**Kick-off: talking robot for a speech laboratory**

A university speech laboratory wants a bench-top talking robot. It speaks by blowing air through a mechanical copy of the human voice organs, with no loudspeaker. They will use it to study how speech is learnt by ear, and to show students how sounds are formed. We expect to build one a year.

What it must do:
- Speak the five vowels a, i, u, e and o, a stop such as k and a nasal such as n, so that listeners recognise them.
- Hold any pitch from 125 to 300 Hz, set independently of loudness.
- Have a vocal passage like an adult man's, 160 to 200 mm long from behind the lips to the throat.
- Change from any sound to any other within 0.5 s, and hold any sound for 10 s.
- Let students see the passage change shape from both sides.
- Hear itself through a microphone at the mouth, with a three-pin XLR plug for the laboratory's amplifier.
- Let the user replace the vibrating part of the voice source, which wears, without disturbing the vocal passage.
- Lose power to every drive at one press of a hand-operated stop.

What it must fit:
- A bench area of 600 by 950 mm, for everything but the compressor, power supply and computer.
- A total of 9 kg at most, so that one person can move it between rooms.
- The laboratory's 9 V supply, limited to 17 A.
- Compressed air at up to 8 bar, through a quick coupler.
- One USB port on the laboratory's computer.
- A dry indoor room.

We are an instrument workshop. We can't make hardened moulding tools, and one fitter builds and tunes the whole robot, so every adjustment must be within reach of one pair of hands.

---

**What the sounds ask of the machine**

Vowels need a passage whose cross-section changes along its length. A k needs it shut airtight at one place. A nasal needs a side branch that opens and closes, and pitch needs a control apart from the air flow. I take a bore 180 mm long, 36 mm high and about 14 cm² in area. I estimate 12 N at one point to hold a vowel and 15 N to hold a closure. Both must be held for 10 s, so they count against a motor's rated torque, not its stall torque.

**1. A soft tube, squeezed from below**

Sliding rigid plates would leak at every joint. A very soft silicone tube has no joints. Squeezing it from above and below at eight stations takes 16 servos, and 16 × 1.3 A = 20.8 A at stall is more than the supply gives. I bond the tube under a flat deck plate and push only from below, with eight rods at 20 mm pitch.

The bore has a flat floor, a flat roof and a crease in each side, so the sides fold outwards. A stroke of 37 mm shuts the 36 mm bore with 1 mm of squeeze. A steel anchor, 34 × 7 × 3 mm, is cast into the floor over each rod, so the rod can also pull the tube open.

**2. Racks, because the force must not change with height**

A crank with 37 mm of stroke needs a radius of 18.5 mm. At mid-stroke it gives 0.23 N m / 0.0185 m = 12.4 N at rated torque, hardly more than a held vowel takes. A pinion of 24 teeth, module 1, has a pitch radius of 12 mm:
- Force: 0.23 / 0.012 = 19 N rated and 0.7 / 0.012 = 58 N at stall, anywhere in the stroke.
- Speed: 545 deg/s × 0.209 mm/deg = 114 mm/s unloaded. Against 15 N all the way it is about 85 mm/s, so the full stroke takes 0.44 s.

The teeth are cut into round 8 mm rods of stainless 303. The rods slide in one acetal block, 50 mm deep, which also takes the sideways part of the tooth force.

**3. Eight servos in a row of 20 mm pitch**

Servo, horn and pinion stack to 25 + 4 + 5.5 = 34.5 mm along the row. They can't stand side by side at 20 mm, so they face left and right in turn, at 40 mm a side. Each hangs below the block on a folded bracket, set by two dowels. The mesh has 0.2 mm of extra play for a fold that is slightly out.

**4. A frame that shows the tract**

Two folded side frames of 1.5 mm stainless 304 carry the deck. Their windows run from 117 to 193 mm above the bench and show the rod heads and the tube. Below them, solid sheet covers the pinions from the side. Over each window I screw a 2 mm guard of clear polycarbonate, since a bare window would let fingers in to the racks, which push with up to 58 N. A frame weighs about 0.5 kg. In 10 mm aluminium plate, thick enough to tap in its edge, it would weigh 0.8 kg.

**5. Pitch apart from loudness**

A fixed reed has one note, and changing its note by air pressure would change its loudness too. Instead a silicone band, 5 mm wide and 0.5 mm thick, lies over a 6 mm opening between a screw and a 6 mm capstan. A servo turns the capstan and sets the tension, while a separate air valve sets the loudness. I estimate 110 Hz at 4 % stretch and 350 Hz at 40 %. The band pulls only about 0.2 N, or 0.0006 N m at the capstan's 3 mm radius, so a lighter servo of 0.16 N m rated torque is ample.

The band sits in a clear acrylic block on the throat. Four M2 screws open its lid, and two more free the band.

**6. Tongue and nose**

The tongue is a hollow silicone dome with a wall of 1.5 mm, bonded on the third anchor. A motor in the mouth would fill the passage, so a braided line lifts the tongue through a brass tube cast into the roof. The line's screw sits 12 mm out on its lever and takes in 12 × (sin 40° + sin 70°) = 19 mm.

For nasals, a brass rotor turns 90° and joins an 8 mm port in the tube's roof to a hollow nose. It runs in an acetal body, in a bore with 0.1 mm of play.

**7. Air kept below what swells the tract**

A regulator takes up to 10 bar and is set to about 3 kPa. A relief valve opens at 6 kPa, below the 9 kPa at which I estimate a shut tube swells. Whether it can vent all that a failed regulator would pass from 8 bar must be worked out before release. One plug valve feeds the band through a 200 ml buffer bottle. A second sends unvoiced air straight into the throat. Each valve set lies on its own plate beside the frame, since a 210 mm plate with its hoses won't fit among the rod drives. A short rubber hose joins the bottle to the voice block, so nothing rigid ties the frame to the bottle's stand.

**8. Thirteen servos on one supply**

At stall they take 12 × 1.3 + 0.9 = 16.5 A, under 17 A even before the step-down to 7.4 V lowers it. Four 5 A rails share them, and the fullest carries 3 × 1.3 + 0.9 = 4.8 A. A latching stop button breaks the supply ahead of all four. One RS-485 bus reaches every servo, through a USB adapter. Each servo's four-core lead ends in a keyed plug on the rear board.

**Making one a year**

- Frames, brackets, base and deck: laser-cut stainless sheet, folded where needed. Self-clinching nuts and standoffs give the thin sheet its M3 threads.
- Tube and tongue: silicone cast cold in printed moulds. The tube's bore never narrows towards the rear, so its core draws out that way.
- Nose, plinth and teeth: printed resin.
- Guide block: acetal, with all eight guides reamed in one setting so that they stay parallel.
- Rods and pinions: turned, then toothed.
- Voice block: milled acrylic, so that the band can be watched.
- Window guards: clear polycarbonate sheet, milled to outline and drilled.
- Bought: servos, air valves, regulator, relief valve, hoses, fittings, bottle, stop button, microphone and its stand.

**Building and servicing it**

1. Fit the end brackets to the guide block and lower the rods into it with their heads.
2. Cast the tube round its anchors and line guide. Fit teeth, tongue and throat plug from the rear, then bond the tube under the deck.
3. Screw the rod heads to the anchors from below, while nothing is in the way, and bolt the block to the base together with the rear panel and its board.
4. With the rods standing on the base, mesh the servo sets from both sides. Add the side frames and screw the guards over their windows.
5. Fit the nasal valve, tongue drive, nose and voice block, then the bottle stand, air valves, hoses and microphone.
6. Teach each rod its own limits, since castings differ.

A servo set comes off sideways once its side frame is removed. A new tongue line is drawn through its guide with a wire.

**Check against the brief**

The model doesn't yet have the changes required below: it still has the old bore and tongue shapes and an opaque tube, and it lacks guards at the frame's two ends.

- Recognisable sounds: not met for a and i by estimate; the others are to be tested, and this is the main risk. I estimate the first resonance of a at 390 Hz against a man's 700, and the second of i at 1,450 Hz against 2,200. Before release, bore and tongue must be reshaped to give a a wider mouth and a narrower throat, and i the reverse, and be tried by ear. That may load the rods more.
- Pitch of 125 to 300 Hz, apart from loudness: to be tested; 110 to 350 Hz estimated.
- Passage length: met, 180 mm against 160 to 200.
- Change within 0.5 s: to be tested. The slowest drive takes 0.44 s by calculation, without its acceleration or the air's delay.
- Hold for 10 s: to be tested. The rods have 19 N rated against an estimated 15 N.
- View from both sides: met for what the rods do; both windows show the tube's outside and the rod heads through their clear guards. Not met for the tongue, which moves unseen in the opaque tube: either the tube must be cast in clear silicone, or the laboratory asked whether the outside is enough.
- Microphone with XLR plug: met, about 20 mm from the lips.
- Replacing the vibrating part: met, six screws with the tract untouched.
- One stop for all drives: met; its 20 A contact breaks the whole 17 A supply.
- Bench area: met, about 475 by 835 mm of 600 by 950.
- Mass: met by estimate, 6.6 kg, or up to 7.4 kg with all the air fittings, of 9 kg.
- Supply, air and USB: met; 16.5 A at most of 17 A, a regulator for 10 bar on the 8 bar line, and one adapter.
- Workshop limits: no hardened tools, met with printed moulds; every adjustment within one fitter's reach, to be tested.
- Dry indoor room: met; the frame's sheet and the rods are stainless, and the bottle stand's base and uprights are blackened steel.

One hazard I don't accept: the frame is open at both ends, so fingers can reach the racks and pinions, which push with up to 58 N. The window guards shut only the sides. Before release, guards must shut off both ends too and fit in the 1.6 kg still free. Two things have to be worked out:
- In front, the lower lip rises with the first rod, which shuts the lips at 27 mm of lift, and this opens a gap above any fixed plate.
- Behind, the guard must let the servo leads and the voice block through and leave the block's lid free to come off.

Trade-offs I accept:
- The tongue stands 9.5 mm below the palate, so the first three rods press it flat when they rise further, as for i.
- The tongue falls back with only about 0.05 N against up to 0.03 N of drag. The line must stay limp and its guide nearly free of grease. Both forces are estimates, so its return stays open until it has been tested.
- Neighbouring rods more than 12 mm apart would raise the closing force above 15 N. The program on the laboratory's computer must therefore refuse such shapes, and move all eight rods in proportion, so that they keep within 12 mm between two sounds as well. It has still to be written before release.

design.py (build123d, millimetres) builds the pieces and their assembly, and ends with product, the parts list, where each made piece names the folder of its shop programs. Its other words: bodies: what moves as one, the first standing still; joins: how the copies of a body hold; joints: a tree, each at 0 in the pose drawn; flexible: thin and springy; stops: copies that meet at the end of a range; couples: gears, screws, belts and cables; springs: their two ends; cables: drawn only; order: each copy with the way it comes from, and how far; show: about six seconds of the product at work; beside: lies by the product; tube: a soft hose that may be pinched shut; flexes: a piece that bends as the hinge; in_place: wound, tied or threaded where it sits; yearly: how many are made in a year; spec: the ratings, loads, sizes and flows of such a product; drives: what moves each axis. Part 1 of 3:

FILE: design.py
"""Talking robot: thirteen servos shape the air flow, a rubber cord, a silicone vocal tract, its tongue and its nose.

X runs across, Y from the lips to the rear, Z up from the bench.
"""
import math
from itertools import pairwise

from build123d import *


# ---- Sheet and screw holes
SHEET, TAPPED_SHEET = 1.5, 2  # the thicker takes M2 threads; each is bent at a radius of its thickness
M2_CLEAR, M3_CLEAR, M6_CLEAR = 2.4, 3.4, 6.6
LEAD_IN, REAM_SHORT = 0.4, 0.6
M2_SINK, M3_SINK = 4.6, 6.8
CLINCH_HOLE, STANDOFF_CLEAR, M2_WASHER, M3_WASHER = 4.2, 4.5, 0.3, 0.5

# ---- Base and side frames
FOOT_H, BASE_T = 3, 2
BASE_TOP = FOOT_H + BASE_T
BASE_W, BASE_FRONT, BASE_REAR = 126, -20, 212
FRAME_W, FRAME_L, FRAME_H, FRAME_RAKE = 122, 210, 200, 15
FRAME_TOP = BASE_TOP + FRAME_H
FOOT_FLANGE, TOP_FLANGE = 18, 33
SILL, LINTEL, FRONT_POST, REAR_POST = 112, 188, 11, 18
FRAME_BOLT_X, FRAME_BOLT_Y = 51, (-8, 202)
GUARD_T, GUARD_LAP = 2, 6
GUARD_SCREWS = [(-0.5, 120), (201, 120), (4, 180), (201, 180)]  # in the posts beside the window: y, and height over the base
FEET = [(x, y) for x in (-36, 36) for y in (6, 184)]

# ---- Guide block and end brackets
RODS, ROD_PITCH, FIRST_ROD = 8, 20, 10
ROD_Y = [FIRST_ROD + i * ROD_PITCH for i in range(RODS)]
BLOCK_W, BLOCK_L, BLOCK_H, BLOCK_FRONT, BLOCK_TOP = 16, 192, 50, -2, 118
BLOCK_REAR = BLOCK_FRONT + BLOCK_L
END_W, END_WAIST, END_H, END_FOOT = 46, 47, 99, 17
END_SCREWS = [(x, z) for x in (-4.5, 4.5) for z in (74, 100)]
END_THREAD, END_BOLT_X, END_BOLT_OUT = 7.5, 16, 10

# ---- Servo: command type, 35.8 x 19.6 x 25, with a round horn
SERVO_L, SERVO_W, SERVO_H = 35.8, 19.6, 25
SERVO_END = SERVO_W / 2
LUG_T, LUG_DROP, LUG_OUT, SERVO_PLAY = 2, 6, 6, 0.4
LUG_HOLES = [(x, y) for x in (-SERVO_END - 3, SERVO_L - SERVO_END + 3) for y in (-4.5, 4.5)]
HORN_D, HORN_T, HORN_FACE, HORN_PILOT, HORN_PCD = 18, 3, 4, 6, 13
HORN_HOLES = [(-HORN_PCD / 2, 0), (HORN_PCD / 2, 0)]
SUNK_D, PILOT_DEPTH = 4.5, 3  # seats for the horn's screws and pilot
LEAD_DROP, LEAD_D = 22.5, 2.2
SERVO_RATED, SERVO_STALL, SERVO_SPEED, SERVO_VOLTS, STALL_AMPS, SUPPLY_AMPS = 0.23, 0.7, 545, 7.4, 1.3, 17
LIGHT_RATED, LIGHT_STALL, LIGHT_SPEED, LIGHT_AMPS = 0.16, 0.49, 375, 0.9  # the lighter servo of the same case, for the cord

# ---- Rack rods and pinions, greased: 19 N at rated torque, 58 N at stall, 114 mm/s
MODULE, TEETH, PINION_W, BACKLASH = 1, 24, 5.5, 0.15
PITCH_R = MODULE * TEETH / 2
ROD_D, ROD_PLAY, ROD_THREAD, STROKE = 8, 0.05, 9, 37
ROD_BOTTOM = BASE_TOP  # the rods stand on the base plate while their pinions are meshed
RACK_LINE = ROD_D / 2 - MODULE
MESH_PLAY = 0.2  # keeps the teeth from binding when a bracket's fold is a degree out
PINION_X, PINION_Z = RACK_LINE + PITCH_R + MESH_PLAY, 51  # the servos hang below the guide block
RACK_GAPS = range(-14, 27)  # the teeth run to the rod's lower end, so the tube shuts before the rack runs out
WALL_Y = PINION_W / 2 + HORN_FACE + LUG_DROP
LEFT_TAB, RIGHT_TAB, TAB_H = 38, 24, 26
LEFT_SCREWS = [(33, 114), (47, 114), (30, 98)]  # from the rod, and height
RIGHT_SCREWS = [(-7, 114), (7, 114), (-7, 98)]
DOWEL_D, DOWEL_L, DOWEL_SEAT, DOWEL_Z, DOWEL_FIT = 3, 8, 5.5, 106, 0.05  # one under each upper screw, tight in the block and free in the tab
HEAD_L, HEAD_W, HEAD_T, HEAD_SCREW_X = 36, 9, 3, 14
ROD_FLATS, ROD_FLAT_H, FORK_L, FORK_H = 6, 2.5, 11, 2  # the head's fork clocks the rod
ANCHOR_L, ANCHOR_W, ANCHOR_T, ANCHOR_COVER, HEAD_BOSS_D = 34, 7, 3, 2, 5.5
ANCHOR_KEYS, ANCHOR_KEY_D = [(x, 0) for x in (-7, 0, 7)], 3.2

# ---- Vocal tube with its lips, one casting of very soft silicone (Shore 00-30)
TUBE_W, TUBE_H, TUBE_FRONT, CHEEK_Y, TUBE_REAR = 54, 56, 2, 14, 206
TUBE_BOTTOM = FRAME_TOP - TUBE_H
# Control points of the half section from top to bottom (x, z); the deck's plane cuts it off flat
TUBE_SIDE = [(0, 216), (12, 216), (24, 216), (25, 204), (26, 190), (27, 178), (27.5, 168), (25.5, 157), (21, TUBE_BOTTOM), (13, TUBE_BOTTOM), (0, TUBE_BOTTOM)]
THROAT = [(158, 0), (172, 2.5), (186, 4.5), (196, 4), (202, 1.5), (TUBE_REAR, -3)]  # y, sag of the underside
# The bore, 36 high and 14 cm2, has a flat floor, a flat roof and a crease in each side. The sides fold out like a bellows with 2 N a rod and the floor meets the roof all across:
# the last millimetre of the stroke seals it with 8 N, and the pull of a neighbour 12 mm lower adds 6 N
BORE_H, BORE_L, BORE_Z, BORE_R, CREASE_R = 36, 180, 174, 4, 7  # the throat's plug fills the rest
BORE_SIDE = [(0, BORE_H / 2), (17, BORE_H / 2), (21, 3), (24.5, 0), (21, -3), (17, -BORE_H / 2), (0, -BORE_H / 2)]
MOUTH_SHARE = 0.85  # of the bore's width, behind the lips
FLOOR_Z, ROOF_Z = BORE_Z - BORE_H / 2, BORE_Z + BORE_H / 2
# Control points (x, y, z) of half rings that roll from inside the mouth over the lips to the cheeks, each from top to bottom
LIPS = [[(x, TUBE_FRONT, z) for x, z in [(0, 190), (5, 190), (10, 188), (15, 183), (17, 178), (18, 174), (17, 170), (16, 165), (13, 161), (6, 160), (0, 160)]],
        [(0, -6, 189), (4, -6, 189), (9, -6, 186), (14, -6, 182), (17, -6, 178), (20, -5, 175), (16, -6, 171), (15, -6, 167), (12, -6, 163), (6, -6, 163), (0, -6, 163)],
        [(0, -13, 192), (5, -13, 191), (10, -15, 187), (15, -16, 183), (18, -17, 178), (21, -10, 175), (17, -15, 172), (15, -16, 167), (12, -15, 163), (6, -15, 162), (0, -15, 162)],
        [(0, -12, 199), (7, -12, 198), (14, -13, 194), (20, -14, 187), (24, -15, 180), (24, -10, 174), (23, -13, 169), (21, -13, 162), (15, -12, 156), (8, -13, 153), (0, -13, 152)],
        [(0, -3, 201), (8, -3, 200), (15, -3, 196), (20, -4, 190), (23, -4, 182), (24, -4, 174), (24, -4, 167), (22, -3, 159), (16, -3, 153), (9, -4, 150), (0, -4, 149)],
        [(0, 2, 202), (9, 2, 202), (17, 2, 199), (21, 2, 193), (23, 2, 185), (24, 1, 175), (25, 1, 167), (23, 1, 158), (19, 1, 151), (11, 1, 149), (0, 1, 149)],
        [(0, 2, 216), (12, 2, 216), (23, 2, 216), (24, 2, 204), (25, 3, 190), (26, 4, 178), (26, 4, 168), (24, 4, 157), (20, 4, 149), (12, 4, 149), (0, 4, 149)],
        *[[(x, y, z) for x, z in TUBE_SIDE] for y in (CHEEK_Y - 5, CHEEK_Y)]]
AIR_Z, SQUEEZE = 163, 0.9
VOICE_AT, HISS_AT, HISS_SEAT = (-4, 173), (12, 183), 14  # voiced and unvoiced inlets
LINE_FROM, LINE_TO = (22, TUBE_REAR), (0, 36)  # the tongue line's guide: where it rises through the deck, and its well in the palate
GUIDE_D, GUIDE_BORE, GUIDE_BELL, GUIDE_R, GUIDE_DROP, GUIDE_RISE = 2, 1.4, 1.8, 4, 7, 9
WELL_D, WELL_H, GUIDE_NOTCH = 5, 3, 4
LINE_RUN = math.dist(LINE_FROM, LINE_TO)
# The tongue is a dome of the tube's silicone, open below, that lies down flat between floor and roof with about 1 N. Level sections: z, y of the tip, y of the back, half width
TONGUE = [(156.5, 4, 54, 13), (161, 3, 52, 14), (166, -3, 46, 15), (174, -4, 35, 15.5), (180, 1, 26, 14), (182.2, 7, 19, 8), (182.5, 11, 14, 2)]
TONGUE_WALL, TONGUE_LIFT = 1.5, 20  # at this lift its crown lies flat on the palate
TONGUE_ROOT, ROOT_W, ROOT_L, ROOT_H = ROD_Y[2], 18, 5, 4.5  # its foot stands on the third anchor, in a window of the floor
EYELET_AT, EYELET_D, EYELET_BORE, EYELET_L, EYELET_FLANGE, EYELET_BOSS = (0, 20, 178), 3, 0.6, 3, 5, 7  # midway between two anchors
TEETH_Y, TEETH_T, TEETH_H, TOOTH_W = 3, 3.5, 2.5, 5.5
TEETH_PEG_Y, TEETH_PEG_D, TEETH_PEG_L, TEETH_BEAD_D = TEETH_Y + TEETH_T / 2, 2.5, 5, 3.2

# ---- Deck, nose, nasal valve and tongue drive
DECK_W, DECK_SCREW_X = 80, 34.5
DECK_TOP = FRAME_TOP + SHEET
NOSE_SCREW_Y, PORTAL_SCREW_Y, BACK_SCREW_Y = (6, 71), 120, 198
NOSE_PLATE_W, NOSE_PLATE_L = 78, 78
NOSE_Z = 215
PLINTH = [(19, 3), (26, 14), (26, NOSE_PLATE_L)]
PEG_D, PEG_Y = 6, (18, 62)
# Nose in level sections: height, y of the ridge, y of the edge between front and flank, half width, y of the back
NOSE = [(0, -26, 8, 24, 94), (0.7, -32, 5, 28, 99), (4, -35, 4, 29, 100), (9, -31, 3, 28, 95), (18, -23, 3, 28, 85), (28, -17, 4, 28, 75), (38, -13, 6, 28, 64),
        (46, -9, 10, 28, 56), (52.5, -4, 13, 28, 49), (55, 2, 16, 28, 45), (55.5, 14, 18, 28, 43), (58.5, 19, 21, 27, 39), (60.5, 23, 24, 25, 34), (61, 27, 27.5, 20, 30)]
CHAMBER = [(5, -21, 8, 17, 80), (14, -16, 8, 15, 70), (26, -9, 9, 13, 55), (38, -1, 12, 10, 39)]  # about 60 cm3
NOSTRIL_X, NOSTRIL_Y, NOSTRIL_D = 6, -11, 7
VALVE_W, VALVE_FRONT, VALVE_STEP, VALVE_REAR, VALVE_TOP = 57, 78.5, 102, 141, 218
LEDGE_X, LEDGE_Y, LEDGE_Z = 20, 131, 213.5  # the screws stand on a ledge along its near side and its rear
PORTAL_Y, PORTAL_H, PORTAL_FOOT, PORTAL_LEG, PORTAL_SLIDE = 128, 35, 14, 11, 1.2
ROTOR_AT = (SERVO_END - SERVO_L / 2, PORTAL_Y - SERVO_W / 2)
ROTOR_D, ROTOR_PLAY, ROTOR_H = 36, 0.1, 5.5  # greased, with the same play round it and over it
DOG_SLOT_L, DOG_SLOT_W, DOG_SLOT_H, DOG_GAP = 19, 4.2, 2.2, 0.5  # two cap screws in the horn turn the rotor and put no other load on it
SEAT_Z, SEAT_GAP = DECK_TOP + ROTOR_H + DOG_GAP + HORN_FACE, 0.1  # the servo stands in a pocket of the valve body
PORT_D, PORT_R, DUCT_W, DUCT_H, INLET_Y = 8, 10, 10, 4, 88
GASKET_D, GASKET_T, GASKET_SEAT = 13, 3, 2
PORT_AT = (ROTOR_AT[0], ROTOR_AT[1] - PORT_R)
VALVE_SCREWS = [(24, 106), (-22, 136), (22, 136)]
STRAP_Z, STRAP_H, STRAP_EAR, STRAP_GAP, STRAP_PLAY = 228, 19, 7, 0.5, 0.3
STRAP_SCREWS = [(x, z) for x in (-23.5, 23.5) for z in (-5.5, 5.5)]
BACK_Y, BACK_H, BACK_FOOT = 172, 35.5, 36
LEVER_X, LEVER_Z, LEVER_L, LEVER_W, LEVER_DIP, LEVER_SWING = 10, 228, 21, 11, 40, 110
LINE_R, LINE_THREAD_D = 12, 0.3  # the swing takes in 19 mm of line, the first 5 of them slack; its length is set under a screw on the lever
SPACER_D, SPACER_THREAD, SPACER_L = 4, 6, SERVO_H - LUG_DROP

# ---- Larynx: a clear block on the throat's plug, with a room that a lid shuts on the -x side
LARYNX_X, LARYNX_Y, LARYNX_Z = (-14, 7), (TUBE_REAR, 245), (150, 185)
ROOM_X, ROOM_Y, ROOM_Z, ROOM_R = -3.5, (210, 236), (159, 175), 3
LID_T, LID_GASKET_T, LID_THREAD, LID_SCREWS = 3, 1, 5, [(y, z) for y in (214, 240) for z in (154, 182)]
OUTLET_D, OUTLET_BORE, OUTLET_SEAT, SOCKET_L, AIR_WAY, GLUE_GAP = 16, 12, 3, 7, 4, 0.1
FUNNEL_D, FUNNEL_L = 22, 21  # the room is small and its way through the plug wide, so they ring above the vowels' second formant
# The cord is a band of silicone (Shore A 10) that lies on the glottis, between a screw and a capstan 16.5 mm further back. Its tension sets the note, the voiced air valve the loudness:
# 10 degrees of the capstan stretch it by 4 % to 110 Hz, 102 degrees by 40 % to 350 Hz, with 0.2 N
BAND_W, BAND_T, BAND_FROM, BAND_THREAD, WIND_UP = 5, 0.5, 213.5, 6, 110
GLOTTIS_Y, GLOTTIS_D, LAND_END, LAND_TOP = 221, 6, 225.5, 167
CAPSTAN_AT, CAPSTAN_D, CAPSTAN_PLAY, CAPSTAN_FLAT, CAPSTAN_COLLAR_D, CAPSTAN_COLLAR_H = (-8, 230), 6, 0.05, 2.5, 8, 2
LAND_X = CAPSTAN_AT[0] - CAPSTAN_FLAT
RING_Z, RING_GROOVE_D, RING_GROOVE_W = 154.5, 4.3, 1.5  # O-ring 4 x 1, greased
# The capstan's tang stands in the slot of a hub on the servo's horn, which turns it, carries the larynx and lets it slide out to the rear
SHANK_D, TANG_W, TANG_H, DRIVER_D, DRIVER_H, CORD_SERVO_Z = 6, 3, 3.5, 20, 7.5, 114
TANG_Z = CORD_SERVO_Z + HORN_FACE + DRIVER_H - TANG_H

# ---- Buffer bottle and stand
CHAMBER_D, CHAMBER_Y, CHAMBER_L, CHAMBER_BORE, SPIGOT_L, PIPE_STOP = 20, 266, 21, 4, 12, 3.5
LINK_D, LINK_BORE = 10, 7  # the hose between chamber and larynx
STAND_X, STAND_Y, STAND_TURN = 101, 278, 17
STAND_BASE_L, STAND_BASE_W, STAND_BASE_T, HEAD_BORE, HEAD_DEPTH, M6_DEPTH = 56, 40, 10, 11, 6.5, 11
HOLDER_D, HOLDER_H, HOLDER_BORE_L, POST_D, POST_PLAY, POST_L = 26, 83, 60, 18, 0.05, 80
HOLDER_SCREWS = [(4, 65, -75), (3, 78, 25)]  # thread, height, bearing
COLLAR_D, COLLAR_H, COLLAR_BEARING = 28, 8, 100
JAW_L, JAW_T, JAW_H, JAW_FLOOR, VEE_W, VEE_DEPTH = 130, 14, 18, 3, 60, 8
UPRIGHT_D, UPRIGHT_Y, UPRIGHT_L, UPRIGHT_SEAT = 5, 58.5, 102, 14
BAR_Z, BAR_H, BAR_NOTCH_W, BAR_NOTCH_H = 193, 12, 30, 4
PAD_D, PAD_H, PAD_GRIP, TIP_D, TIP_L = 12, 5, 0.05, 3, 2.5
BOTTLE_R, BOTTLE_WALL, BOTTLE_BASE, NECK_R, NECK_END = 28.5, 0.8, -47, 12, 72
CAP_R, CAP_L, CAP_T, CAP_HOLE, CAP_RIBS, PLUG_L = 14, 16, 2, 10, 36, 10
PIPE_D, PIPE_BORE = 7, 5
JAW_Z = AIR_Z - BOTTLE_R * math.hypot(1, 2 * VEE_DEPTH / VEE_W) + VEE_DEPTH - JAW_H

# ---- Air valve sets; sizes run from the valve's centre
VOICED_AT, UNVOICED_AT, VALVE_Z = (94, 131), (-170, 200), 16
VALVE_OPEN = 110  # from shut to fully open
BENCH_X, BENCH_Y, BENCH_T = (-14, 91), (-101, 109), 3
STRIP_W, STRIP_Y, STRIP_T = 23, (-76, 100), 2
VALVE_L, VALVE_AF, PORT_G18, PLUG_D, AIR_BORE, STEM_D, STEM_END = 36, 18, 9.73, 12, 5.5, 6, 32  # G1/8 ports
FOOT_SCREWS = [(-6.5, -12), (6.5, 12)]
TAIL_HEX, BARB_L, HOSE_D, HOSE_BORE, LINE_D, LINE_BORE, NIPPLE_BORE = 5, 20, 12, 9, 8, 5, 3.6
BARB, BARB_RAMP = 0.35, 4  # a side over the hose's bore, and its length
COUPLING_D, COUPLING_X, VALVE_HORN_X, LOCK_X, STEM_FLAT = 20, 19, 53, 26, 2.5  # its set screw bears on the stem's flat
MOUNT_X = VALVE_HORN_X + HORN_FACE + LUG_DROP
MOUNT_Y, MOUNT_H, MOUNT_T, MOUNT_FOOT, MOUNT_CHEEK, MOUNT_POST = (-23, 34), 23, 3, 9.5, 20, 6
MOUNT_THREAD, LEAD_NOTCH = 3.5, 6
MOUNT_SCREWS = [(57, -19.5), (57, 30)]
CLIP_T = 0.6
HOSE_Z = HOSE_D / 2 + CLIP_T
TEE_AT = (52, 358, HOSE_Z)
REGULATOR_AT, REGULATOR_W = (215, 500, 20), 40

# ---- Rear panel and hub board
PANEL_W, PANEL_T, PANEL_FOOT, PANEL_Y = 80, TAPPED_SHEET, 18, 212
SHELF_END, SHELF_L = 8, 26  # its top is folded into a fork for the cord's servo
STAYS, STAY_D, STAY_L = END_SCREWS[1::2], 6, PANEL_Y - BLOCK_REAR - SHEET  # they take the push of the supply's plug to the guide block
HUB_W, HUB_H, HUB_T, HUB_Z, HUB_LIFT = 80, 66, 1.6, 45, 8
HUB_HOLES = [(x, y) for x in (-35, 35) for y in (-28.5, 28.5)]
HUB_SOCKETS = [(x, y) for x in (-32, 32) for y in (-20, -12, -4, 4, 12, 20)]
HUB_SUPPLY, HUB_STOP, HUB_BUS, HUB_CORD = (-14, 27.5), (14, 27.5), (0, -28), (-13, -27.3)
ADAPTER_AT = (-12, 336, 5)
INLET_AT, GROMMET_AT, STOP_TIE_AT, PANEL_HOLE, GROMMET_HOLE = (28, 91), (9, 84), (-30, 83.5), 16, 12
STOP_AT, STOP_BOX_W, STOP_BOX_H = (-48, 296), 56, 40  # on the bench, with nothing over or near it
TIE_BASE, TIE_BASE_T, TIE_R, TIE_T = 12.5, 3, 3.8, 1
TIES = [(33, 186, BASE_TOP), (-33, 186, BASE_TOP), (-8, 201, DECK_TOP + SHEET)]
TIE_Z = TIE_BASE_T + TIE_R + TIE_T / 2
HOOK_PAD, HOOK_W, HOOK_REACH, HOOK_H = 10, 2, 13, 7.5

# ---- Microphone
MIC_AT, MIC_YAW, MIC_TILT, MIC_BALL, MIC_L = (-10, -54, 172), 12, 11, 45, 150
MESH_RINGS, MESH_RIBS = 28, 28
CLIP_FROM, CLIP_L, BOOM_L, MIC_BASE_D = 76, 30, 110, 120

LOW = (Align.CENTER, Align.CENTER, Align.MIN)
HIGH = (Align.CENTER, Align.CENTER, Align.MAX)
UP, DOWN, FRONT, REAR, LEFT, RIGHT = (0, 0, 1), (0, 0, -1), (0, -1, 0), (0, 1, 0), (1, 0, 0), (-1, 0, 0)


def facing(at, way, x_way=None):
    """A place whose z points that way."""
    return Plane(origin=at, x_dir=x_way, z_dir=way).location


def bearing(angle):
    return Vector(1, 0, 0).rotate(Axis.Z, angle)


def folded(plane, *corners, t=SHEET):
    """The section of a bent sheet, from the corners of its middle line."""
    with BuildSketch(plane) as section:
        with BuildLine():
            FilletPolyline(*corners, radius=1.5 * t)
        trace(line_width=t)
    return section.sketch


def turned(*corners):
    """A half section (radius, z) to revolve about z."""
    with BuildSketch(Plane.XZ) as section:
        Polygon(*corners, align=None)
    return section.sketch


def both_sides(half):
    """A closed outline from the points of its +x half, which start and end on the middle."""
    return half + [(-p[0], *p[1:]) for p in half[-2:0:-1]]


def smooth_ring(half):
    """A closed curve from the control points of its +x half."""
    points = both_sides(half)
    return Wire([Edge.make_bspline(points, list(range(len(points) + 1)), 3, periodic=True)])


def smooth_skin(rings, steps=3):
    """A solid from the first ring to the last, whose skin takes the rings between as control points."""
    mix = lambda rows, shares: [tuple(sum((Vector(p) * share for p, share in zip(column, shares)), Vector())) for column in zip(*rows)]
    blend = lambda t: [w / 6 for w in ((1 - t) ** 3, 3 * t ** 3 - 6 * t * t + 4, 3 * (t + t * t - t ** 3) + 1, t ** 3)]
    padded = [mix(rings[:2], (2, -1)), *rings, mix(rings[-2:], (-1, 2))]
    between = [mix(padded[i:i + 4], blend(k / steps)) for i in range(len(rings) - 1) for k in range(steps)]
    return Solid.make_loft([smooth_ring(ring) for ring in (*between, rings[-1])])


# ---------------------------------------------------------------- Frame

BASE_BOLTS = ([(s * FRAME_BOLT_X, y) for s in (1, -1) for y in FRAME_BOLT_Y]
              + [(s * END_BOLT_X, y) for y in (BLOCK_FRONT - END_BOLT_OUT, BLOCK_REAR + END_BOLT_OUT) for s in (1, -1)])
DECK_SCREW_Y = (*NOSE_SCREW_Y, PORTAL_SCREW_Y, BACK_SCREW_Y)
DECK_SCREWS = [(s * DECK_SCREW_X, y) for y in DECK_SCREW_Y for s in (1, -1)]


def make_base_plate():
    with BuildPart() as plate:
        with BuildSketch():
            with Locations((0, (BASE_FRONT + BASE_REAR) / 2)):
                RectangleRounded(BASE_W, BASE_REAR - BASE_FRONT, 2)
            with Locations(*BASE_BOLTS):
                Circle(M3_CLEAR / 2, mode=Mode.SUBTRACT)
        extrude(amount=BASE_T)
    return plate.part


def make_left_side_frame():
    wall, edge, bend = (FRAME_W - SHEET) / 2, FRAME_W / 2, 2 * SHEET
    front = lambda z: -FRAME_RAKE * (FRAME_H - z) / FRAME_H
    with BuildPart() as frame:
        extrude(folded(Plane.XZ.offset(FRAME_RAKE), (edge - FOOT_FLANGE, SHEET / 2), (wall, SHEET / 2),
                       (wall, FRAME_H - SHEET / 2), (edge - TOP_FLANGE, FRAME_H - SHEET / 2)), amount=FRAME_RAKE + FRAME_L, dir=REAR)
        with BuildSketch(Plane.YZ) as window:
            Polygon((front(SILL) + FRONT_POST, SILL), (FRAME_L - REAR_POST, SILL), (FRAME_L - REAR_POST, LINTEL),
                    (front(LINTEL) + FRONT_POST, LINTEL), align=None)
            fillet(window.vertices(), 1)
            Polygon((-FRAME_RAKE, bend), (0, FRAME_H - bend), (0, FRAME_H), (-FRAME_RAKE, FRAME_H), align=None)
        extrude(amount=edge, mode=Mode.SUBTRACT)
        with Locations(*[(FRAME_BOLT_X, y) for y in FRAME_BOLT_Y]):
            Cylinder(M3_CLEAR / 2, SHEET, align=LOW, mode=Mode.SUBTRACT)
        with Locations(*[facing((edge, y, z), LEFT) for y, z in GUARD_SCREWS]):
            Cylinder(CLINCH_HOLE / 2, SHEET, align=HIGH, mode=Mode.SUBTRACT)
        with Locations(*[(DECK_SCREW_X, y, FRAME_H) for y in DECK_SCREW_Y]):
            Cylinder(CLINCH_HOLE / 2, SHEET, align=HIGH, mode=Mode.SUBTRACT)
    return frame.part


def make_right_side_frame():
    with BuildPart() as frame:
        add(make_left_side_frame())
        mirror(about=Plane.YZ, mode=Mode.REPLACE)
    return frame.part


def make_window_guard():
    """Keeps fingers out of a side frame's window and the tract in view; one shape fits both sides. Origin on the base, at mid thickness."""
    front = lambda z: 1 - FRAME_RAKE * (FRAME_H - z) / FRAME_H
    low, high, rear = SILL - GUARD_LAP, LINTEL + GUARD_LAP, FRAME_L - 2
    with BuildPart() as guard:
        with BuildSketch(Plane.YZ) as pane:
            Polygon((front(low), low), (rear, low), (rear, high), (front(high), high), align=None)
            fillet(pane.vertices(), 2)
            with Locations(*GUARD_SCREWS):
                Circle(M3_CLEAR / 2, mode=Mode.SUBTRACT)
        extrude(amount=GUARD_T / 2, both=True)
    return guard.part


def make_end_bracket():
    """Origin on the base, in the plane of the guide block's end."""
    with BuildPart() as bracket:
        extrude(folded(Plane.YZ.offset(-END_W / 2), (-END_FOOT, SHEET / 2), (-SHEET / 2, SHEET / 2), (-SHEET / 2, END_H)), amount=END_W, dir=LEFT)
        with BuildSketch(Plane.XZ) as outline:
            Polygon(*both_sides([(0, 0), (END_W / 2, 0), (END_W / 2, END_WAIST), (BLOCK_W / 2 + 1, END_H), (0, END_H)]), align=None)
            fillet(outline.vertices().group_by(Axis.Y)[1], 60)
            fillet([v for v in outline.vertices().group_by(Axis.Y)[-1] if abs(v.X) > 1], 2)
            with Locations(*[(x, z - BASE_TOP) for x, z in END_SCREWS]):
                Circle(M3_CLEAR / 2, mode=Mode.SUBTRACT)
        extrude(amount=END_FOOT, both=True, mode=Mode.INTERSECT)
        with Locations((END_BOLT_X, -END_BOLT_OUT), (-END_BOLT_X, -END_BOLT_OUT)):
            Cylinder(M3_CLEAR / 2, SHEET, align=LOW, mode=Mode.SUBTRACT)
    return bracket.part


# ---------------------------------------------------------------- Rod drives

ROD_SIDE = [1 if i % 2 == 0 else -1 for i in range(RODS)]
BRACKET_SCREWS = [[(y + dy, z) for dy, z in (LEFT_SCREWS if side > 0 else RIGHT_SCREWS)] for y, side in zip(ROD_Y, ROD_SIDE)]
DOWELS = [[(y, DOWEL_Z) for y, _ in screws[:2]] for screws in BRACKET_SCREWS]
HEAD_Z = TUBE_BOTTOM - HEAD_T
ROD_L = HEAD_Z - ROD_BOTTOM


def make_guide_block():
    """Origin on the top face, at the frame's x and y."""
    with BuildPart() as block:
        with Locations((0, BLOCK_FRONT + BLOCK_L / 2)):
            Box(BLOCK_W, BLOCK_L, BLOCK_H, align=HIGH)
        with Locations(*[(0, y) for y in ROD_Y]):
            CounterSinkHole(ROD_D / 2, ROD_D / 2 + LEAD_IN, BLOCK_H, 90)
        with BuildSketch(Plane.YZ):
            with Locations(*[(y, z - BLOCK_TOP) for screws in BRACKET_SCREWS for y, z in screws]):
                Circle(1.5)
        extrude(amount=BLOCK_W, both=True, mode=Mode.SUBTRACT)
        with Locations(*[facing((s * BLOCK_W / 2, y, z - BLOCK_TOP), (s, 0, 0)) for s, pair in zip(ROD_SIDE, DOWELS) for y, z in pair]):
            CounterSinkHole((DOWEL_D - DOWEL_FIT) / 2, DOWEL_D / 2 + LEAD_IN, DOWEL_SEAT, 90)
            Cylinder(DOWEL_D / 2 - 0.1, DOWEL_SEAT + REAM_SHORT, align=HIGH, mode=Mode.SUBTRACT)
        for y, way in ((BLOCK_FRONT, FRONT), (BLOCK_REAR, REAR)):
            with Locations(*[facing((x, y, z - BLOCK_TOP), way) for x, z in END_SCREWS]):
                Cylinder(1.5, END_THREAD, align=HIGH, mode=Mode.SUBTRACT)
                Cylinder(1.25, END_THREAD + 1, align=HIGH, mode=Mode.SUBTRACT)
    return block.part


def servo_bracket(side, tab, screws):
    """A wall for the servo's lugs and a tab for the guide block; all holes are drilled in one jig after folding. Origin on the bench under the rod."""
    t, face, outer, knee = TAPPED_SHEET, BLOCK_W / 2, PINION_X + 16, BLOCK_TOP - TAB_H
    inner, root, notch, relief = face + t, face + 2 * t, PINION_X + SERVO_W / 2 + SERVO_PLAY, knee - 2 * t
    low, high = PINION_Z + SERVO_END - SERVO_L - SERVO_PLAY, PINION_Z + SERVO_END + SERVO_PLAY
    toe, bottom, shelf = PINION_X - 7.5, low - 7, BLOCK_TOP - BLOCK_H - 1
    with BuildPart() as bracket:
        extrude(folded(Plane.XY.offset(knee), (side * outer, WALL_Y + t / 2), (side * (face + t / 2), WALL_Y + t / 2),
                       (side * (face + t / 2), tab), t=t), amount=TAB_H, dir=UP)
        with Locations((side * (toe + outer) / 2, WALL_Y + t / 2, bottom)):
            Box(outer - toe, t, knee - bottom, align=LOW)
        with BuildSketch(Plane.XZ):
            Polygon(*[(side * x, z) for x, z in [(toe, bottom), (outer, bottom), (outer, knee), (outer - 8, BLOCK_TOP), (0, BLOCK_TOP), (0, knee), (root, knee),
                      (root, relief), (inner, relief), (inner, shelf), (toe, shelf), (toe, high), (notch, high), (notch, low), (toe, low)]][::side], align=None)
            with Locations(*[(side * PINION_X + y, PINION_Z - x) for x, y in LUG_HOLES]):
                Circle(1, mode=Mode.SUBTRACT)
        extrude(amount=60, both=True, mode=Mode.INTERSECT)
        with BuildSketch(Plane.YZ):
            with Locations(*screws):
                Circle(M3_CLEAR / 2)
            with Locations(*[(y, DOWEL_Z) for y, _ in screws[:2]]):
                Circle((DOWEL_D + DOWEL_FIT) / 2)
        extrude(amount=inner, both=True, mode=Mode.SUBTRACT)
    return bracket.part


def make_left_servo_bracket():
    return servo_bracket(1, WALL_Y + LEFT_TAB, LEFT_SCREWS)


def make_right_servo_bracket():
    return servo_bracket(-1, WALL_Y - RIGHT_TAB, RIGHT_SCREWS)


def make_rack_rod():
    """A round rack of module 1, with two flats and an M3 thread at the top; its teeth face +x."""
    radius, lean = (ROD_D - ROD_PLAY) / 2, math.tan(math.radians(20))
    half = lambda x: (math.pi * MODULE / 2 + BACKLASH) / 2 + (x - RACK_LINE) * lean
    root, past = RACK_LINE - 1.25 * MODULE, ROD_D / 2 + 0.5
    with BuildPart() as rod:
        revolve(turned((0, 0), (radius - LEAD_IN, 0), (radius, LEAD_IN), (radius, ROD_L - 0.3), (radius - 0.3, ROD_L), (1.5, ROD_L), (1.5, ROD_L - ROD_THREAD),
                       (1.25, ROD_L - ROD_THREAD), (1.25, ROD_L - ROD_THREAD - 2), (0, ROD_L - ROD_THREAD - 2.75)))
        with BuildSketch(Plane.XZ):
            with Locations(*[(0, PINION_Z - ROD_BOTTOM + k * math.pi * MODULE) for k in RACK_GAPS]):
                Polygon((root, -half(root)), (past, -half(past)), (past, half(past)), (root, half(root)), align=None)
        extrude(amount=ROD_D, both=True, mode=Mode.SUBTRACT)
        with Locations(*[(s * (ROD_FLATS + ROD_D) / 2, 0, ROD_L) for s in (1, -1)]):
            Box(ROD_D, ROD_D, ROD_FLAT_H, align=HIGH, mode=Mode.SUBTRACT)
    return rod.part


def make_pinion():
    base, root, tip = PITCH_R * math.cos(math.radians(20)), PITCH_R - 1.25 * MODULE, PITCH_R + MODULE
    involute = lambda r: math.sqrt(r * r / base ** 2 - 1) - math.acos(base / r)
    half = lambda r: (math.pi * MODULE / 2 - BACKLASH) / (2 * PITCH_R) + involute(PITCH_R) - involute(max(r, base))
    polar = lambda r, a: (r * math.cos(a), r * math.sin(a))
    with BuildPart() as pinion:
        with BuildSketch():
            with BuildLine():
                for k in range(TEETH):
                    mid, step = 2 * math.pi * k / TEETH, 2 * math.pi / TEETH
                    for s in (-1, 1):
                        Line(polar(root, mid + s * half(root)), polar(base, mid + s * half(base)))
                        ThreePointArc(*[polar(r, mid + s * half(r)) for r in (base, PITCH_R, tip)])
                    ThreePointArc(polar(tip, mid - half(tip)), polar(tip, mid), polar(tip, mid + half(tip)))
                    ThreePointArc(polar(root, mid + half(root)), polar(root, mid + step / 2), polar(root, mid + step - half(root)))
            make_face()
            with Locations(*HORN_HOLES):
                Circle(M2_CLEAR / 2, mode=Mode.SUBTRACT)
        extrude(amount=PINION_W)
        with Locations(facing((0, 0, 0), DOWN)):
            CounterSinkHole(HORN_PILOT / 2, HORN_PILOT / 2 + LEAD_IN, PINION_W, 90)
    return pinion.part


def cross_strip(length, width, thickness, end_hole):
    with BuildPart() as strip:
        with BuildSketch():
            RectangleRounded(length, width, 3)
            with Locations((-HEAD_SCREW_X, 0), (HEAD_SCREW_X, 0)):
                Circle(end_hole / 2, mode=Mode.SUBTRACT)
        extrude(amount=thickness)
    return strip.part


def make_rod_head():
    """Its bosses reach through the silicone to the anchor, so that the screws clamp metal; its fork takes the rod's flats."""
    gap, end = (ROD_FLATS + ROD_PLAY) / 2, FORK_L / 2
    with BuildPart() as head:
        add(cross_strip(HEAD_L, HEAD_W, HEAD_T, M3_CLEAR))
        with BuildSketch(Plane.XZ):
            Polygon((gap, 0), (gap, LEAD_IN - FORK_H), (gap + LEAD_IN, -FORK_H), (end, -FORK_H), (end, 0), align=None)
            mirror(about=Plane.YZ)
        extrude(amount=HEAD_W / 2, both=True)
        with Locations((-HEAD_SCREW_X, 0, HEAD_T), (HEAD_SCREW_X, 0, HEAD_T)):
            Cylinder(HEAD_BOSS_D / 2, ANCHOR_COVER, align=LOW)
            Cylinder(M3_CLEAR / 2, ANCHOR_COVER, align=LOW, mode=Mode.SUBTRACT)
        with Locations((0, 0, HEAD_T)):
            CounterSinkHole(M3_CLEAR / 2, M3_SINK / 2, HEAD_T, 90)
    return head.part


def make_anchor():
    """Primed and cast into the tube's floor, so that the rod pulls as well as pushes. The silicone runs through its three middle holes."""
    with BuildPart() as anchor:
        add(cross_strip(ANCHOR_L, ANCHOR_W, ANCHOR_T, 3))
        with Locations(*ANCHOR_KEYS):
            Cylinder(ANCHOR_KEY_D / 2, ANCHOR_T, align=LOW, mode=Mode.SUBTRACT)
    return anchor.part


# ---------------------------------------------------------------- Vocal tract; origin on the bench under the deck's front edge

OUTLET_FROM, ANCHOR_TOP = TUBE_FRONT + BORE_L, TUBE_BOTTOM + ANCHOR_COVER + ANCHOR_T
GUIDE = Plane((*LINE_TO, ROOF_Z + WELL_H + GUIDE_DROP), x_dir=Vector(LINE_FROM) - Vector(LINE_TO), z_dir=UP)
# The guide's middle line: mouth in the well, two corners, mouth over the deck
GUIDE_WAY = [Vector(0, 0, -GUIDE_DROP), Vector(0, 0, 0), Vector(LINE_RUN, 0, 0), Vector(LINE_RUN, 0, GUIDE_RISE)]
GUIDE_MOUTHS = [(GUIDE_WAY[0], Vector(DOWN)), (GUIDE_WAY[-1], Vector(UP))]


def tube_section(y, sag):
    low = lambda z: max(BORE_Z - z, 0) / (BORE_Z - TUBE_BOTTOM)
    return Face(smooth_ring([(x, y, z - sag * low(z)) for x, z in TUBE_SIDE]))


def bore_section(y, share=1, gap=0):
    with BuildSketch(Plane((0, y, BORE_Z), x_dir=LEFT, z_dir=FRONT)) as section:
        Polygon(*both_sides([(share * x, z) for x, z in BORE_SIDE])[::-1], align=None)
        fillet([v for v in section.vertices() if abs(v.X) > 1 and abs(v.Y) > BORE_H / 4], BORE_R)
        fillet([v for v in section.vertices() if 1 < abs(v.Y) < BORE_H / 4], CREASE_R)
        if gap:
            offset(amount=-gap, kind=Kind.INTERSECTION)
    return section.sketch


def bore_room():
    with BuildPart() as room:
        loft([bore_section(TUBE_FRONT, MOUTH_SHARE), bore_section(CHEEK_Y)], ruled=True)
        extrude(bore_section(CHEEK_Y), amount=TUBE_REAR - CHEEK_Y, dir=REAR)
    return room.part


def tube_outside():
    """One skin rolls from inside the mouth over the lips into the cheeks; the barrel and the throat follow."""
    with BuildPart() as outside:
        add(smooth_skin(LIPS))
        extrude(tube_section(CHEEK_Y, 0), amount=THROAT[0][0] - CHEEK_Y, dir=REAR)
        loft([tube_section(y, sag) for y, sag in THROAT])
        split(bisect_by=Plane.XY.offset(FRAME_TOP), keep=Keep.BOTTOM)
    return outside.part


def guide_room():
    return GUIDE.location * hose(GUIDE_D, 0, GUIDE_WAY, GUIDE_R)


def make_vocal_tube():
    with BuildPart() as tube:
        add(tube_outside())
        add(bore_room(), mode=Mode.SUBTRACT)
        with Locations((0, TONGUE_ROOT, ANCHOR_TOP)):
            Box(ROOT_W + GLUE_GAP, ROOT_L + GLUE_GAP, ROOT_H, align=LOW, mode=Mode.SUBTRACT)
        for at, d, depth in ((PORT_AT, PORT_D, FRAME_TOP - ROOF_Z), (LINE_TO, WELL_D, WELL_H)):
            with Locations((*at, ROOF_Z)):
                Cylinder(d / 2, depth, align=LOW, mode=Mode.SUBTRACT)
        add(guide_room(), mode=Mode.SUBTRACT)
        with BuildSketch(Plane.XY.offset(TUBE_BOTTOM + ANCHOR_COVER)):
            with Locations(*[(0, y) for y in ROD_Y]):
                RectangleRounded(ANCHOR_L, ANCHOR_W, 3)
                with Locations(*ANCHOR_KEYS):
                    Circle(ANCHOR_KEY_D / 2, mode=Mode.SUBTRACT)
        extrude(amount=ANCHOR_T, mode=Mode.SUBTRACT)
        with Locations(*[(x, TEETH_PEG_Y, FRAME_TOP) for x in (-TOOTH_W, TOOTH_W)]):
            Cylinder(TEETH_PEG_D * SQUEEZE / 2, FRAME_TOP - BORE_Z, align=HIGH, mode=Mode.SUBTRACT)
        with Locations(*[(s * HEAD_SCREW_X, y, HEAD_Z) for y in ROD_Y for s in (1, -1)]):
            Cylinder(HEAD_BOSS_D / 2, HEAD_T + ANCHOR_COVER, align=LOW, mode=Mode.SUBTRACT)
    return tube.part


def make_throat_plug():
    """Bonded into the rear of the bore. The larynx is cemented on its spigot, through which the sound comes in; the unvoiced line is bonded in its socket."""
    length = TUBE_REAR - OUTLET_FROM
    with BuildPart() as plug:
        extrude(bore_section(OUTLET_FROM, gap=GLUE_GAP / 2), amount=length, dir=REAR)
        with Locations(facing((VOICE_AT[0], TUBE_REAR, VOICE_AT[1]), REAR)):
            Cylinder(OUTLET_D / 2, OUTLET_SEAT, align=LOW)
        with Locations(facing((VOICE_AT[0], OUTLET_FROM, VOICE_AT[1]), FRONT)):
            CounterBoreHole(OUTLET_BORE / 2, FUNNEL_D / 2, FUNNEL_L, length + OUTLET_SEAT)
        with Locations(facing((HISS_AT[0], TUBE_REAR, HISS_AT[1]), REAR)):
            CounterBoreHole(LINE_BORE / 2, (LINE_D + GLUE_GAP) / 2, HISS_SEAT, length)
    return plug.part


def make_line_guide():
    """One tube, cast into the roof, from above the deck to the palate, through which a new line is drawn with a wire. Both mouths are belled; the lower lies 3 mm up its well, out of the tongue's reach."""
    with BuildPart() as guide:
        add(hose(GUIDE_D, GUIDE_BORE, GUIDE_WAY, GUIDE_R))
        with Locations(*[facing(at, way) for at, way in GUIDE_MOUTHS]):
            Cone(0, GUIDE_BELL / 2, GUIDE_BELL / 2, align=HIGH, mode=Mode.SUBTRACT)
    return guide.part


def tongue_dome(rows, inset=0):
    """Its outside, or with an inset its hollow."""
    def level(z, tip, back, half):
        tip, back, half, length = tip + inset, back - 1.3 * inset, half - inset, back - tip
        return [(x, y, z - inset * (z > BORE_Z)) for x, y in [(0, tip), (0.8 * half, tip), (half, tip + 0.14 * length), (half, back - 0.4 * length), (0.8 * half, back), (0, back)]]
    return smooth_skin([level(*row) for row in rows])


def make_tongue():
    with BuildPart() as tongue:
        add(tongue_dome(TONGUE))
        add(tongue_dome(TONGUE[:-1], TONGUE_WALL), mode=Mode.SUBTRACT)
        with Locations((0, TONGUE_ROOT, ANCHOR_TOP)):
            Box(ROOT_W, ROOT_L, ROOT_H, align=LOW)
        with Locations(EYELET_AT):
            Cylinder(EYELET_BOSS / 2, EYELET_L, align=LOW)
            Cylinder((EYELET_D + GLUE_GAP) / 2, 2 * EYELET_L, align=LOW, mode=Mode.SUBTRACT)
    return tongue.part


def make_teeth():
    """Four upper incisors, pegged into the roof. Origin in the roof; +y is up."""
    with BuildPart() as teeth:
        with BuildSketch() as row:
            Rectangle(4 * TOOTH_W, TEETH_H, align=(Align.CENTER, Align.MAX))
            fillet(row.vertices().group_by(Axis.Y)[0], 1)
            with Locations(*[(x, -TEETH_H) for x in (-TOOTH_W, 0, TOOTH_W)]):
                Rectangle(0.6, TEETH_H, mode=Mode.SUBTRACT)
        extrude(amount=TEETH_T)
        with Locations(*[facing((x, 0, TEETH_T / 2), REAR) for x in (-TOOTH_W, TOOTH_W)]):
            Cylinder(TEETH_PEG_D / 2, TEETH_PEG_L, align=LOW)
            with Locations((0, 0, TEETH_PEG_L)):
                Sphere(TEETH_BEAD_D / 2)
    return teeth.part


# ---------------------------------------------------------------- Deck; origins on each piece's underside, at the frame's x and y

def guide_notch():
    """Open to the rear, where the line's guide rises."""
    with BuildSketch() as notch:
        SlotCenterPoint((LINE_FROM[0], FRAME_L), LINE_FROM, GUIDE_NOTCH)
    return notch.sketch


def make_deck_plate():
    with BuildPart() as plate:
        with BuildSketch():
            with Locations((0, FRAME_L / 2)):
                RectangleRounded(DECK_W, FRAME_L, 1)
            for places, d in ((DECK_SCREWS, M3_CLEAR), (VALVE_SCREWS, CLINCH_HOLE), ([PORT_AT], PORT_D)):
                with Locations(*places):
                    Circle(d / 2, mode=Mode.SUBTRACT)
        extrude(amount=SHEET)
        extrude(guide_notch(), amount=SHEET, dir=UP, mode=Mode.SUBTRACT)
    return plate.part


def make_nose_plate():
    with BuildPart() as plate:
        with BuildSketch():
            with Locations((0, NOSE_PLATE_L / 2)):
                RectangleRounded(NOSE_PLATE_W, NOSE_PLATE_L, 2)
            with Locations(*DECK_SCREWS[:4]):
                Circle(M3_CLEAR / 2, mode=Mode.SUBTRACT)
        extrude(amount=SHEET)
    return plate.part


def make_plinth():
    height = NOSE_Z - DECK_TOP - SHEET
    with BuildPart() as plinth:
        with BuildSketch() as plan:
            Polygon(*PLINTH, *[(-x, y) for x, y in PLINTH[::-1]], align=None)
            fillet(plan.vertices(), 3)
        extrude(amount=height)
        with Locations(*[(0, y, height) for y in PEG_Y]):
            Cone(PEG_D / 2, PEG_D / 2 - LEAD_IN, 2.5, align=LOW)
    return plinth.part


def nose_level(z, ridge, edge, half, back):
    """A round ridge, hollow wings, an edge, a flat flank and a square back."""
    bow, corner = edge - ridge, min(4, (back - edge) / 4)
    return [(x, y, z) for x, y in [(0, ridge), (0.2 * half, ridge), (0.35 * half, ridge + 0.3 * bow), (0.6 * half, ridge + 0.62 * bow), (half - 3, edge - 0.1 * bow),
                                   (half, edge), (half, edge + corner), (half, back - corner), (half, back), (half - 5, back), (0, back)]]


def make_nose():
    inlet = (ROTOR_AT[0], INLET_Y)
    with BuildPart() as nose:
        add(smooth_skin([nose_level(*row) for row in NOSE]))
        loft([Face(smooth_ring(nose_level(*row))) for row in CHAMBER], mode=Mode.SUBTRACT)
        with Locations((NOSTRIL_X, NOSTRIL_Y), (-NOSTRIL_X, NOSTRIL_Y), inlet):
            Cylinder(NOSTRIL_D / 2, 9, align=LOW, mode=Mode.SUBTRACT)
        with Locations(facing((*inlet, 6.5), REAR)):
            Cylinder(3, 22, align=HIGH, mode=Mode.SUBTRACT)
        with Locations(*[(0, y) for y in PEG_Y]):
            Cylinder(PEG_D / 2 + 0.2, 3, align=LOW, mode=Mode.SUBTRACT)
    return nose.part


def make_nasal_valve_body():
    """Bedded on the deck with grease; the deck closes its duct and its bore, whose roof keeps the rotor down. The pocket on top centres the servo."""
    low, height = NOSE_Z - DECK_TOP, VALVE_TOP - DECK_TOP
    with BuildPart() as body:
        with BuildSketch():
            with Locations((0, (VALVE_FRONT + VALVE_REAR) / 2)):
                RectangleRounded(VALVE_W, VALVE_REAR - VALVE_FRONT, 2)
            for places, d in (([ROTOR_AT], HORN_D + 1), (VALVE_SCREWS, STANDOFF_CLEAR), ([(ROTOR_AT[0], INLET_Y)], NOSTRIL_D)):
                with Locations(*places):
                    Circle(d / 2, mode=Mode.SUBTRACT)
        extrude(amount=height)
        with Locations((0, (VALVE_FRONT + VALVE_STEP) / 2, low)):
            Box(VALVE_W, VALVE_STEP - VALVE_FRONT, height, align=LOW, mode=Mode.SUBTRACT)
        with Locations((LEDGE_X, VALVE_FRONT, LEDGE_Z - DECK_TOP), (-VALVE_W / 2, LEDGE_Y, LEDGE_Z - DECK_TOP)):
            Box(VALVE_W, VALVE_REAR - VALVE_FRONT, height, align=(Align.MIN, Align.MIN, Align.MIN), mode=Mode.SUBTRACT)
        with Locations(facing(ROTOR_AT, DOWN)):
            Cylinder(ROTOR_D / 2, ROTOR_H + ROTOR_PLAY, align=HIGH, mode=Mode.SUBTRACT)
            Cone(ROTOR_D / 2, ROTOR_D / 2 + LEAD_IN, LEAD_IN, align=HIGH, mode=Mode.SUBTRACT)
        with BuildSketch():
            SlotCenterPoint((ROTOR_AT[0], (INLET_Y + PORT_AT[1]) / 2), PORT_AT, DUCT_W)
        extrude(amount=DUCT_H, mode=Mode.SUBTRACT)
        with BuildSketch(Plane.XY.offset(SEAT_Z - DECK_TOP)):
            with Locations((0, ROTOR_AT[1])):
                RectangleRounded(SERVO_L + 2 * SEAT_GAP, SERVO_W + 2 * SEAT_GAP, 2)
        extrude(amount=height, mode=Mode.SUBTRACT)
        with Locations((ROTOR_AT[0], INLET_Y, low)):
            Cylinder(GASKET_D / 2 + 0.5, GASKET_SEAT, align=HIGH, mode=Mode.SUBTRACT)
    return body.part


def make_nose_gasket():
    """Closed-cell foam, as cut; the nose squeezes it by a third."""
    return plain_tube(GASKET_D, NOSTRIL_D, GASKET_T)


def make_nasal_rotor():
    """A drum whose notch, at +x, joins the port below to the duct in front. It runs in the body's bore, and the slot on top takes the horn's screw heads."""
    with BuildPart() as rotor:
        Cylinder((ROTOR_D - ROTOR_PLAY) / 2, ROTOR_H, align=LOW)
        chamfer(rotor.edges().sort_by(Axis.Z)[-1], LEAD_IN)
        with BuildSketch():
            SlotCenterPoint((ROTOR_D / 2, 0), (PORT_R, 0), PORT_D)
        extrude(amount=DUCT_H, mode=Mode.SUBTRACT)
        with BuildSketch(Plane.XY.offset(ROTOR_H)):
            SlotOverall(DOG_SLOT_L, DOG_SLOT_W, rotation=90)
            Circle(HORN_PILOT / 2 + 0.5)
        extrude(amount=-DOG_SLOT_H, mode=Mode.SUBTRACT)
    return rotor.part

def make_nasal_portal():
    """Its slotted feet let it come up to the servo, which the strap then keeps down in its pocket."""
    t = TAPPED_SHEET
    with BuildPart() as portal:
        extrude(folded(Plane.YZ.offset(-DECK_W / 2), (PORTAL_Y - PORTAL_FOOT, t / 2), (PORTAL_Y + t / 2, t / 2), (PORTAL_Y + t / 2, PORTAL_H), t=t), amount=DECK_W, dir=LEFT)
        with Locations((0, PORTAL_Y)):
            Box(DECK_W - 2 * PORTAL_LEG, 2 * PORTAL_FOOT, VALVE_TOP - DECK_TOP + 0.5, align=LOW, mode=Mode.SUBTRACT)
        with BuildSketch():
            with Locations((DECK_SCREW_X, PORTAL_SCREW_Y), (-DECK_SCREW_X, PORTAL_SCREW_Y)):
                SlotCenterToCenter(PORTAL_SLIDE, M3_CLEAR, rotation=90)
        extrude(amount=t, mode=Mode.SUBTRACT)
        with Locations(*[facing((x, PORTAL_Y, STRAP_Z - DECK_TOP + z), REAR) for x, z in STRAP_SCREWS]):
            Cylinder(1, t, align=LOW, mode=Mode.SUBTRACT)
    return portal.part


def make_servo_strap():
    """Origin in the portal's face, at mid height."""
    side, ear, face = (SERVO_L + SHEET) / 2 + STRAP_PLAY, -STRAP_GAP - SHEET / 2, -SERVO_W - SHEET / 2
    end = side + SHEET / 2 + STRAP_EAR
    with BuildPart() as strap:
        extrude(folded(Plane.XY.offset(-STRAP_H / 2), (-end, ear), (-side, ear), (-side, face), (side, face), (side, ear), (end, ear)), amount=STRAP_H, dir=UP)
        with Locations(*[facing((x, -STRAP_GAP, z), FRONT) for x, z in STRAP_SCREWS]):
            Cylinder(M2_CLEAR / 2, SHEET, align=LOW, mode=Mode.SUBTRACT)
    return strap.part


def make_tongue_bracket():
    with BuildPart() as bracket:
        extrude(folded(Plane.YZ.offset(-DECK_W / 2 + 1), (BACK_Y + BACK_FOOT, SHEET / 2), (BACK_Y + SHEET / 2, SHEET / 2),
                       (BACK_Y + SHEET / 2, BACK_H)), amount=DECK_W - 2, dir=LEFT)
        with Locations((DECK_SCREW_X, BACK_SCREW_Y), (-DECK_SCREW_X, BACK_SCREW_Y)):
            Cylinder(M3_CLEAR / 2, SHEET, align=LOW, mode=Mode.SUBTRACT)
        extrude(guide_notch(), amount=SHEET, dir=UP, mode=Mode.SUBTRACT)
        with Locations(*[facing((LEVER_X - x, BACK_Y, LEVER_Z - DECK_TOP + y), FRONT) for x, y in LUG_HOLES]):
            CounterSinkHole(M2_CLEAR / 2, M2_SINK / 2, SHEET, 90)
    return bracket.part


def make_servo_spacer():
    with BuildPart() as spacer:
        Cylinder(SPACER_D / 2, SPACER_L, align=LOW)
        with Locations(facing((0, 0, 0), DOWN), facing((0, 0, SPACER_L), UP)):
            Cylinder(1, SPACER_THREAD, align=HIGH, mode=Mode.SUBTRACT)
        Cylinder(0.8, SPACER_L, align=LOW, mode=Mode.SUBTRACT)
    return spacer.part


def make_tongue_lever():
    with BuildPart() as lever:
        with BuildSketch():
            SlotCenterPoint((-LEVER_L / 2, 0), (0, 0), LEVER_W)
            Circle(HORN_D / 2 + 0.5)
            for places, d in (([(0, 0)], HORN_PILOT + 0.2), (HORN_HOLES, M2_CLEAR), ([(-LINE_R, 0)], 2)):
                with Locations(*places):
                    Circle(d / 2, mode=Mode.SUBTRACT)
        extrude(amount=SHEET)
    return lever.part


# ---------------------------------------------------------------- Larynx; its block, lid and gasket have the frame's origin

BAND_HOLES = (BAND_FROM, CAPSTAN_AT[1])
PIPE_Z = STAND_Y - CHAMBER_Y
PIPE_L = STAND_X - PIPE_STOP
LINK_L = CHAMBER_Y - LARYNX_Y[1] + SOCKET_L


def side_patch(x, y_span, z_span, radius):
    with BuildSketch(Plane.YZ.offset(x)) as patch:
        with Locations((sum(y_span) / 2, sum(z_span) / 2)):
            RectangleRounded(y_span[1] - y_span[0], z_span[1] - z_span[0], radius)
    return patch.sketch


def make_cord_body():
    """The air comes in at the rear socket, turns out through the glottis, blows the band off its land and leaves forward by the outlet."""
    (face, back), (front, rear) = LARYNX_X, LARYNX_Y
    with BuildPart() as body:
        extrude(side_patch(face, LARYNX_Y, LARYNX_Z, 1), amount=back - face, dir=LEFT)
        extrude(side_patch(face, ROOM_Y, ROOM_Z, ROOM_R), amount=LAND_X - face, dir=LEFT, mode=Mode.SUBTRACT)
        for y_span, z_span in ((ROOM_Y, (LAND_TOP, ROOM_Z[1])), ((LAND_END, ROOM_Y[1]), ROOM_Z)):
            extrude(side_patch(face, y_span, z_span, ROOM_R), amount=ROOM_X - face, dir=LEFT, mode=Mode.SUBTRACT)
        with Locations(facing((0, rear, AIR_Z), REAR)):
            CounterBoreHole(AIR_WAY / 2, (LINK_D + GLUE_GAP) / 2, SOCKET_L, rear - GLOTTIS_Y)
        with Locations(facing((LAND_X, GLOTTIS_Y, AIR_Z), RIGHT)):
            Cylinder(GLOTTIS_D / 2, AIR_WAY / 2 + 0.5 - LAND_X, align=HIGH, mode=Mode.SUBTRACT)
        with Locations(facing((VOICE_AT[0], front, VOICE_AT[1]), FRONT)):
            CounterBoreHole(OUTLET_BORE / 2, (OUTLET_D + GLUE_GAP) / 2, OUTLET_SEAT, ROOM_Y[0] + ROOM_R - front)
        with Locations(facing((*CAPSTAN_AT, LARYNX_Z[0]), DOWN)):
            CounterSinkHole(CAPSTAN_D / 2, CAPSTAN_D / 2 + LEAD_IN, AIR_Z - LARYNX_Z[0], 90)
        for x, places, depth in ((LAND_X, [(BAND_FROM, AIR_Z)], BAND_THREAD), (face, LID_SCREWS, LID_THREAD)):
            with Locations(*[facing((x, y, z), RIGHT) for y, z in places]):
                Cylinder(1, depth, align=HIGH, mode=Mode.SUBTRACT)
                Cylinder(0.8, depth + 1, align=HIGH, mode=Mode.SUBTRACT)
    return body.part


def larynx_cover(x, thickness, window=False):
    with BuildPart() as cover:
        extrude(side_patch(x, LARYNX_Y, LARYNX_Z, 1), amount=thickness, dir=RIGHT)
        if window:
            extrude(side_patch(x, ROOM_Y, ROOM_Z, ROOM_R), amount=thickness, dir=RIGHT, mode=Mode.SUBTRACT)
        with Locations(*[facing((x, y, z), RIGHT) for y, z in LID_SCREWS]):
            Cylinder(M2_CLEAR / 2, thickness, align=LOW, mode=Mode.SUBTRACT)
    return cover.part


def make_lid_gasket():
    return larynx_cover(LARYNX_X[0], LID_GASKET_T, window=True)


def make_larynx_lid():
    return larynx_cover(LARYNX_X[0] - LID_GASKET_T, LID_T)


def make_cord_band():
    """Drawn as cut, with the capstan let off."""
    span = BAND_HOLES[1] - BAND_HOLES[0]
    with BuildPart() as band:
        with BuildSketch():
            with Locations((span / 2, 0)):
                RectangleRounded(span + BAND_W, BAND_W, 1)
            with Locations((0, 0), (span, 0)):
                Circle(1, mode=Mode.SUBTRACT)
        extrude(amount=BAND_T)
    return band.part


def make_capstan():
    """Origin at the tang's end. The band is screwed on the flat at the top; the larynx rests on the collar."""
    shank, r, collar, groove = SHANK_D / 2, (CAPSTAN_D - CAPSTAN_PLAY) / 2, CAPSTAN_COLLAR_D / 2, RING_GROOVE_D / 2
    under, over, a, b, flat, top = [z - TANG_Z for z in (LARYNX_Z[0] - CAPSTAN_COLLAR_H, LARYNX_Z[0] - CAPSTAN_PLAY, RING_Z - RING_GROOVE_W / 2, RING_Z + RING_GROOVE_W / 2,
                                                         ROOM_Z[0] + 1, LAND_TOP)]
    with BuildPart() as capstan:
        revolve(turned((0, 0), (shank - LEAD_IN, 0), (shank, LEAD_IN), (shank, under), (collar, under), (collar, over), (r, over), (r, a), (groove, a), (groove, b), (r, b),
                       (r, top - LEAD_IN), (r - LEAD_IN, top), (0, top)))
        with Locations(*[(s * (TANG_W - CAPSTAN_PLAY + SHANK_D) / 2, 0) for s in (1, -1)]):
            Box(SHANK_D, SHANK_D, TANG_H + 0.5, align=LOW, mode=Mode.SUBTRACT)
        with Locations((-CAPSTAN_FLAT - r, 0, flat)):
            Box(2 * r, 2 * r, top - flat, align=LOW, mode=Mode.SUBTRACT)
        with Locations((0, 0, AIR_Z - TANG_Z)):
            Cylinder(1, CAPSTAN_D, rotation=(0, 90, 0), mode=Mode.SUBTRACT)
    return capstan.part
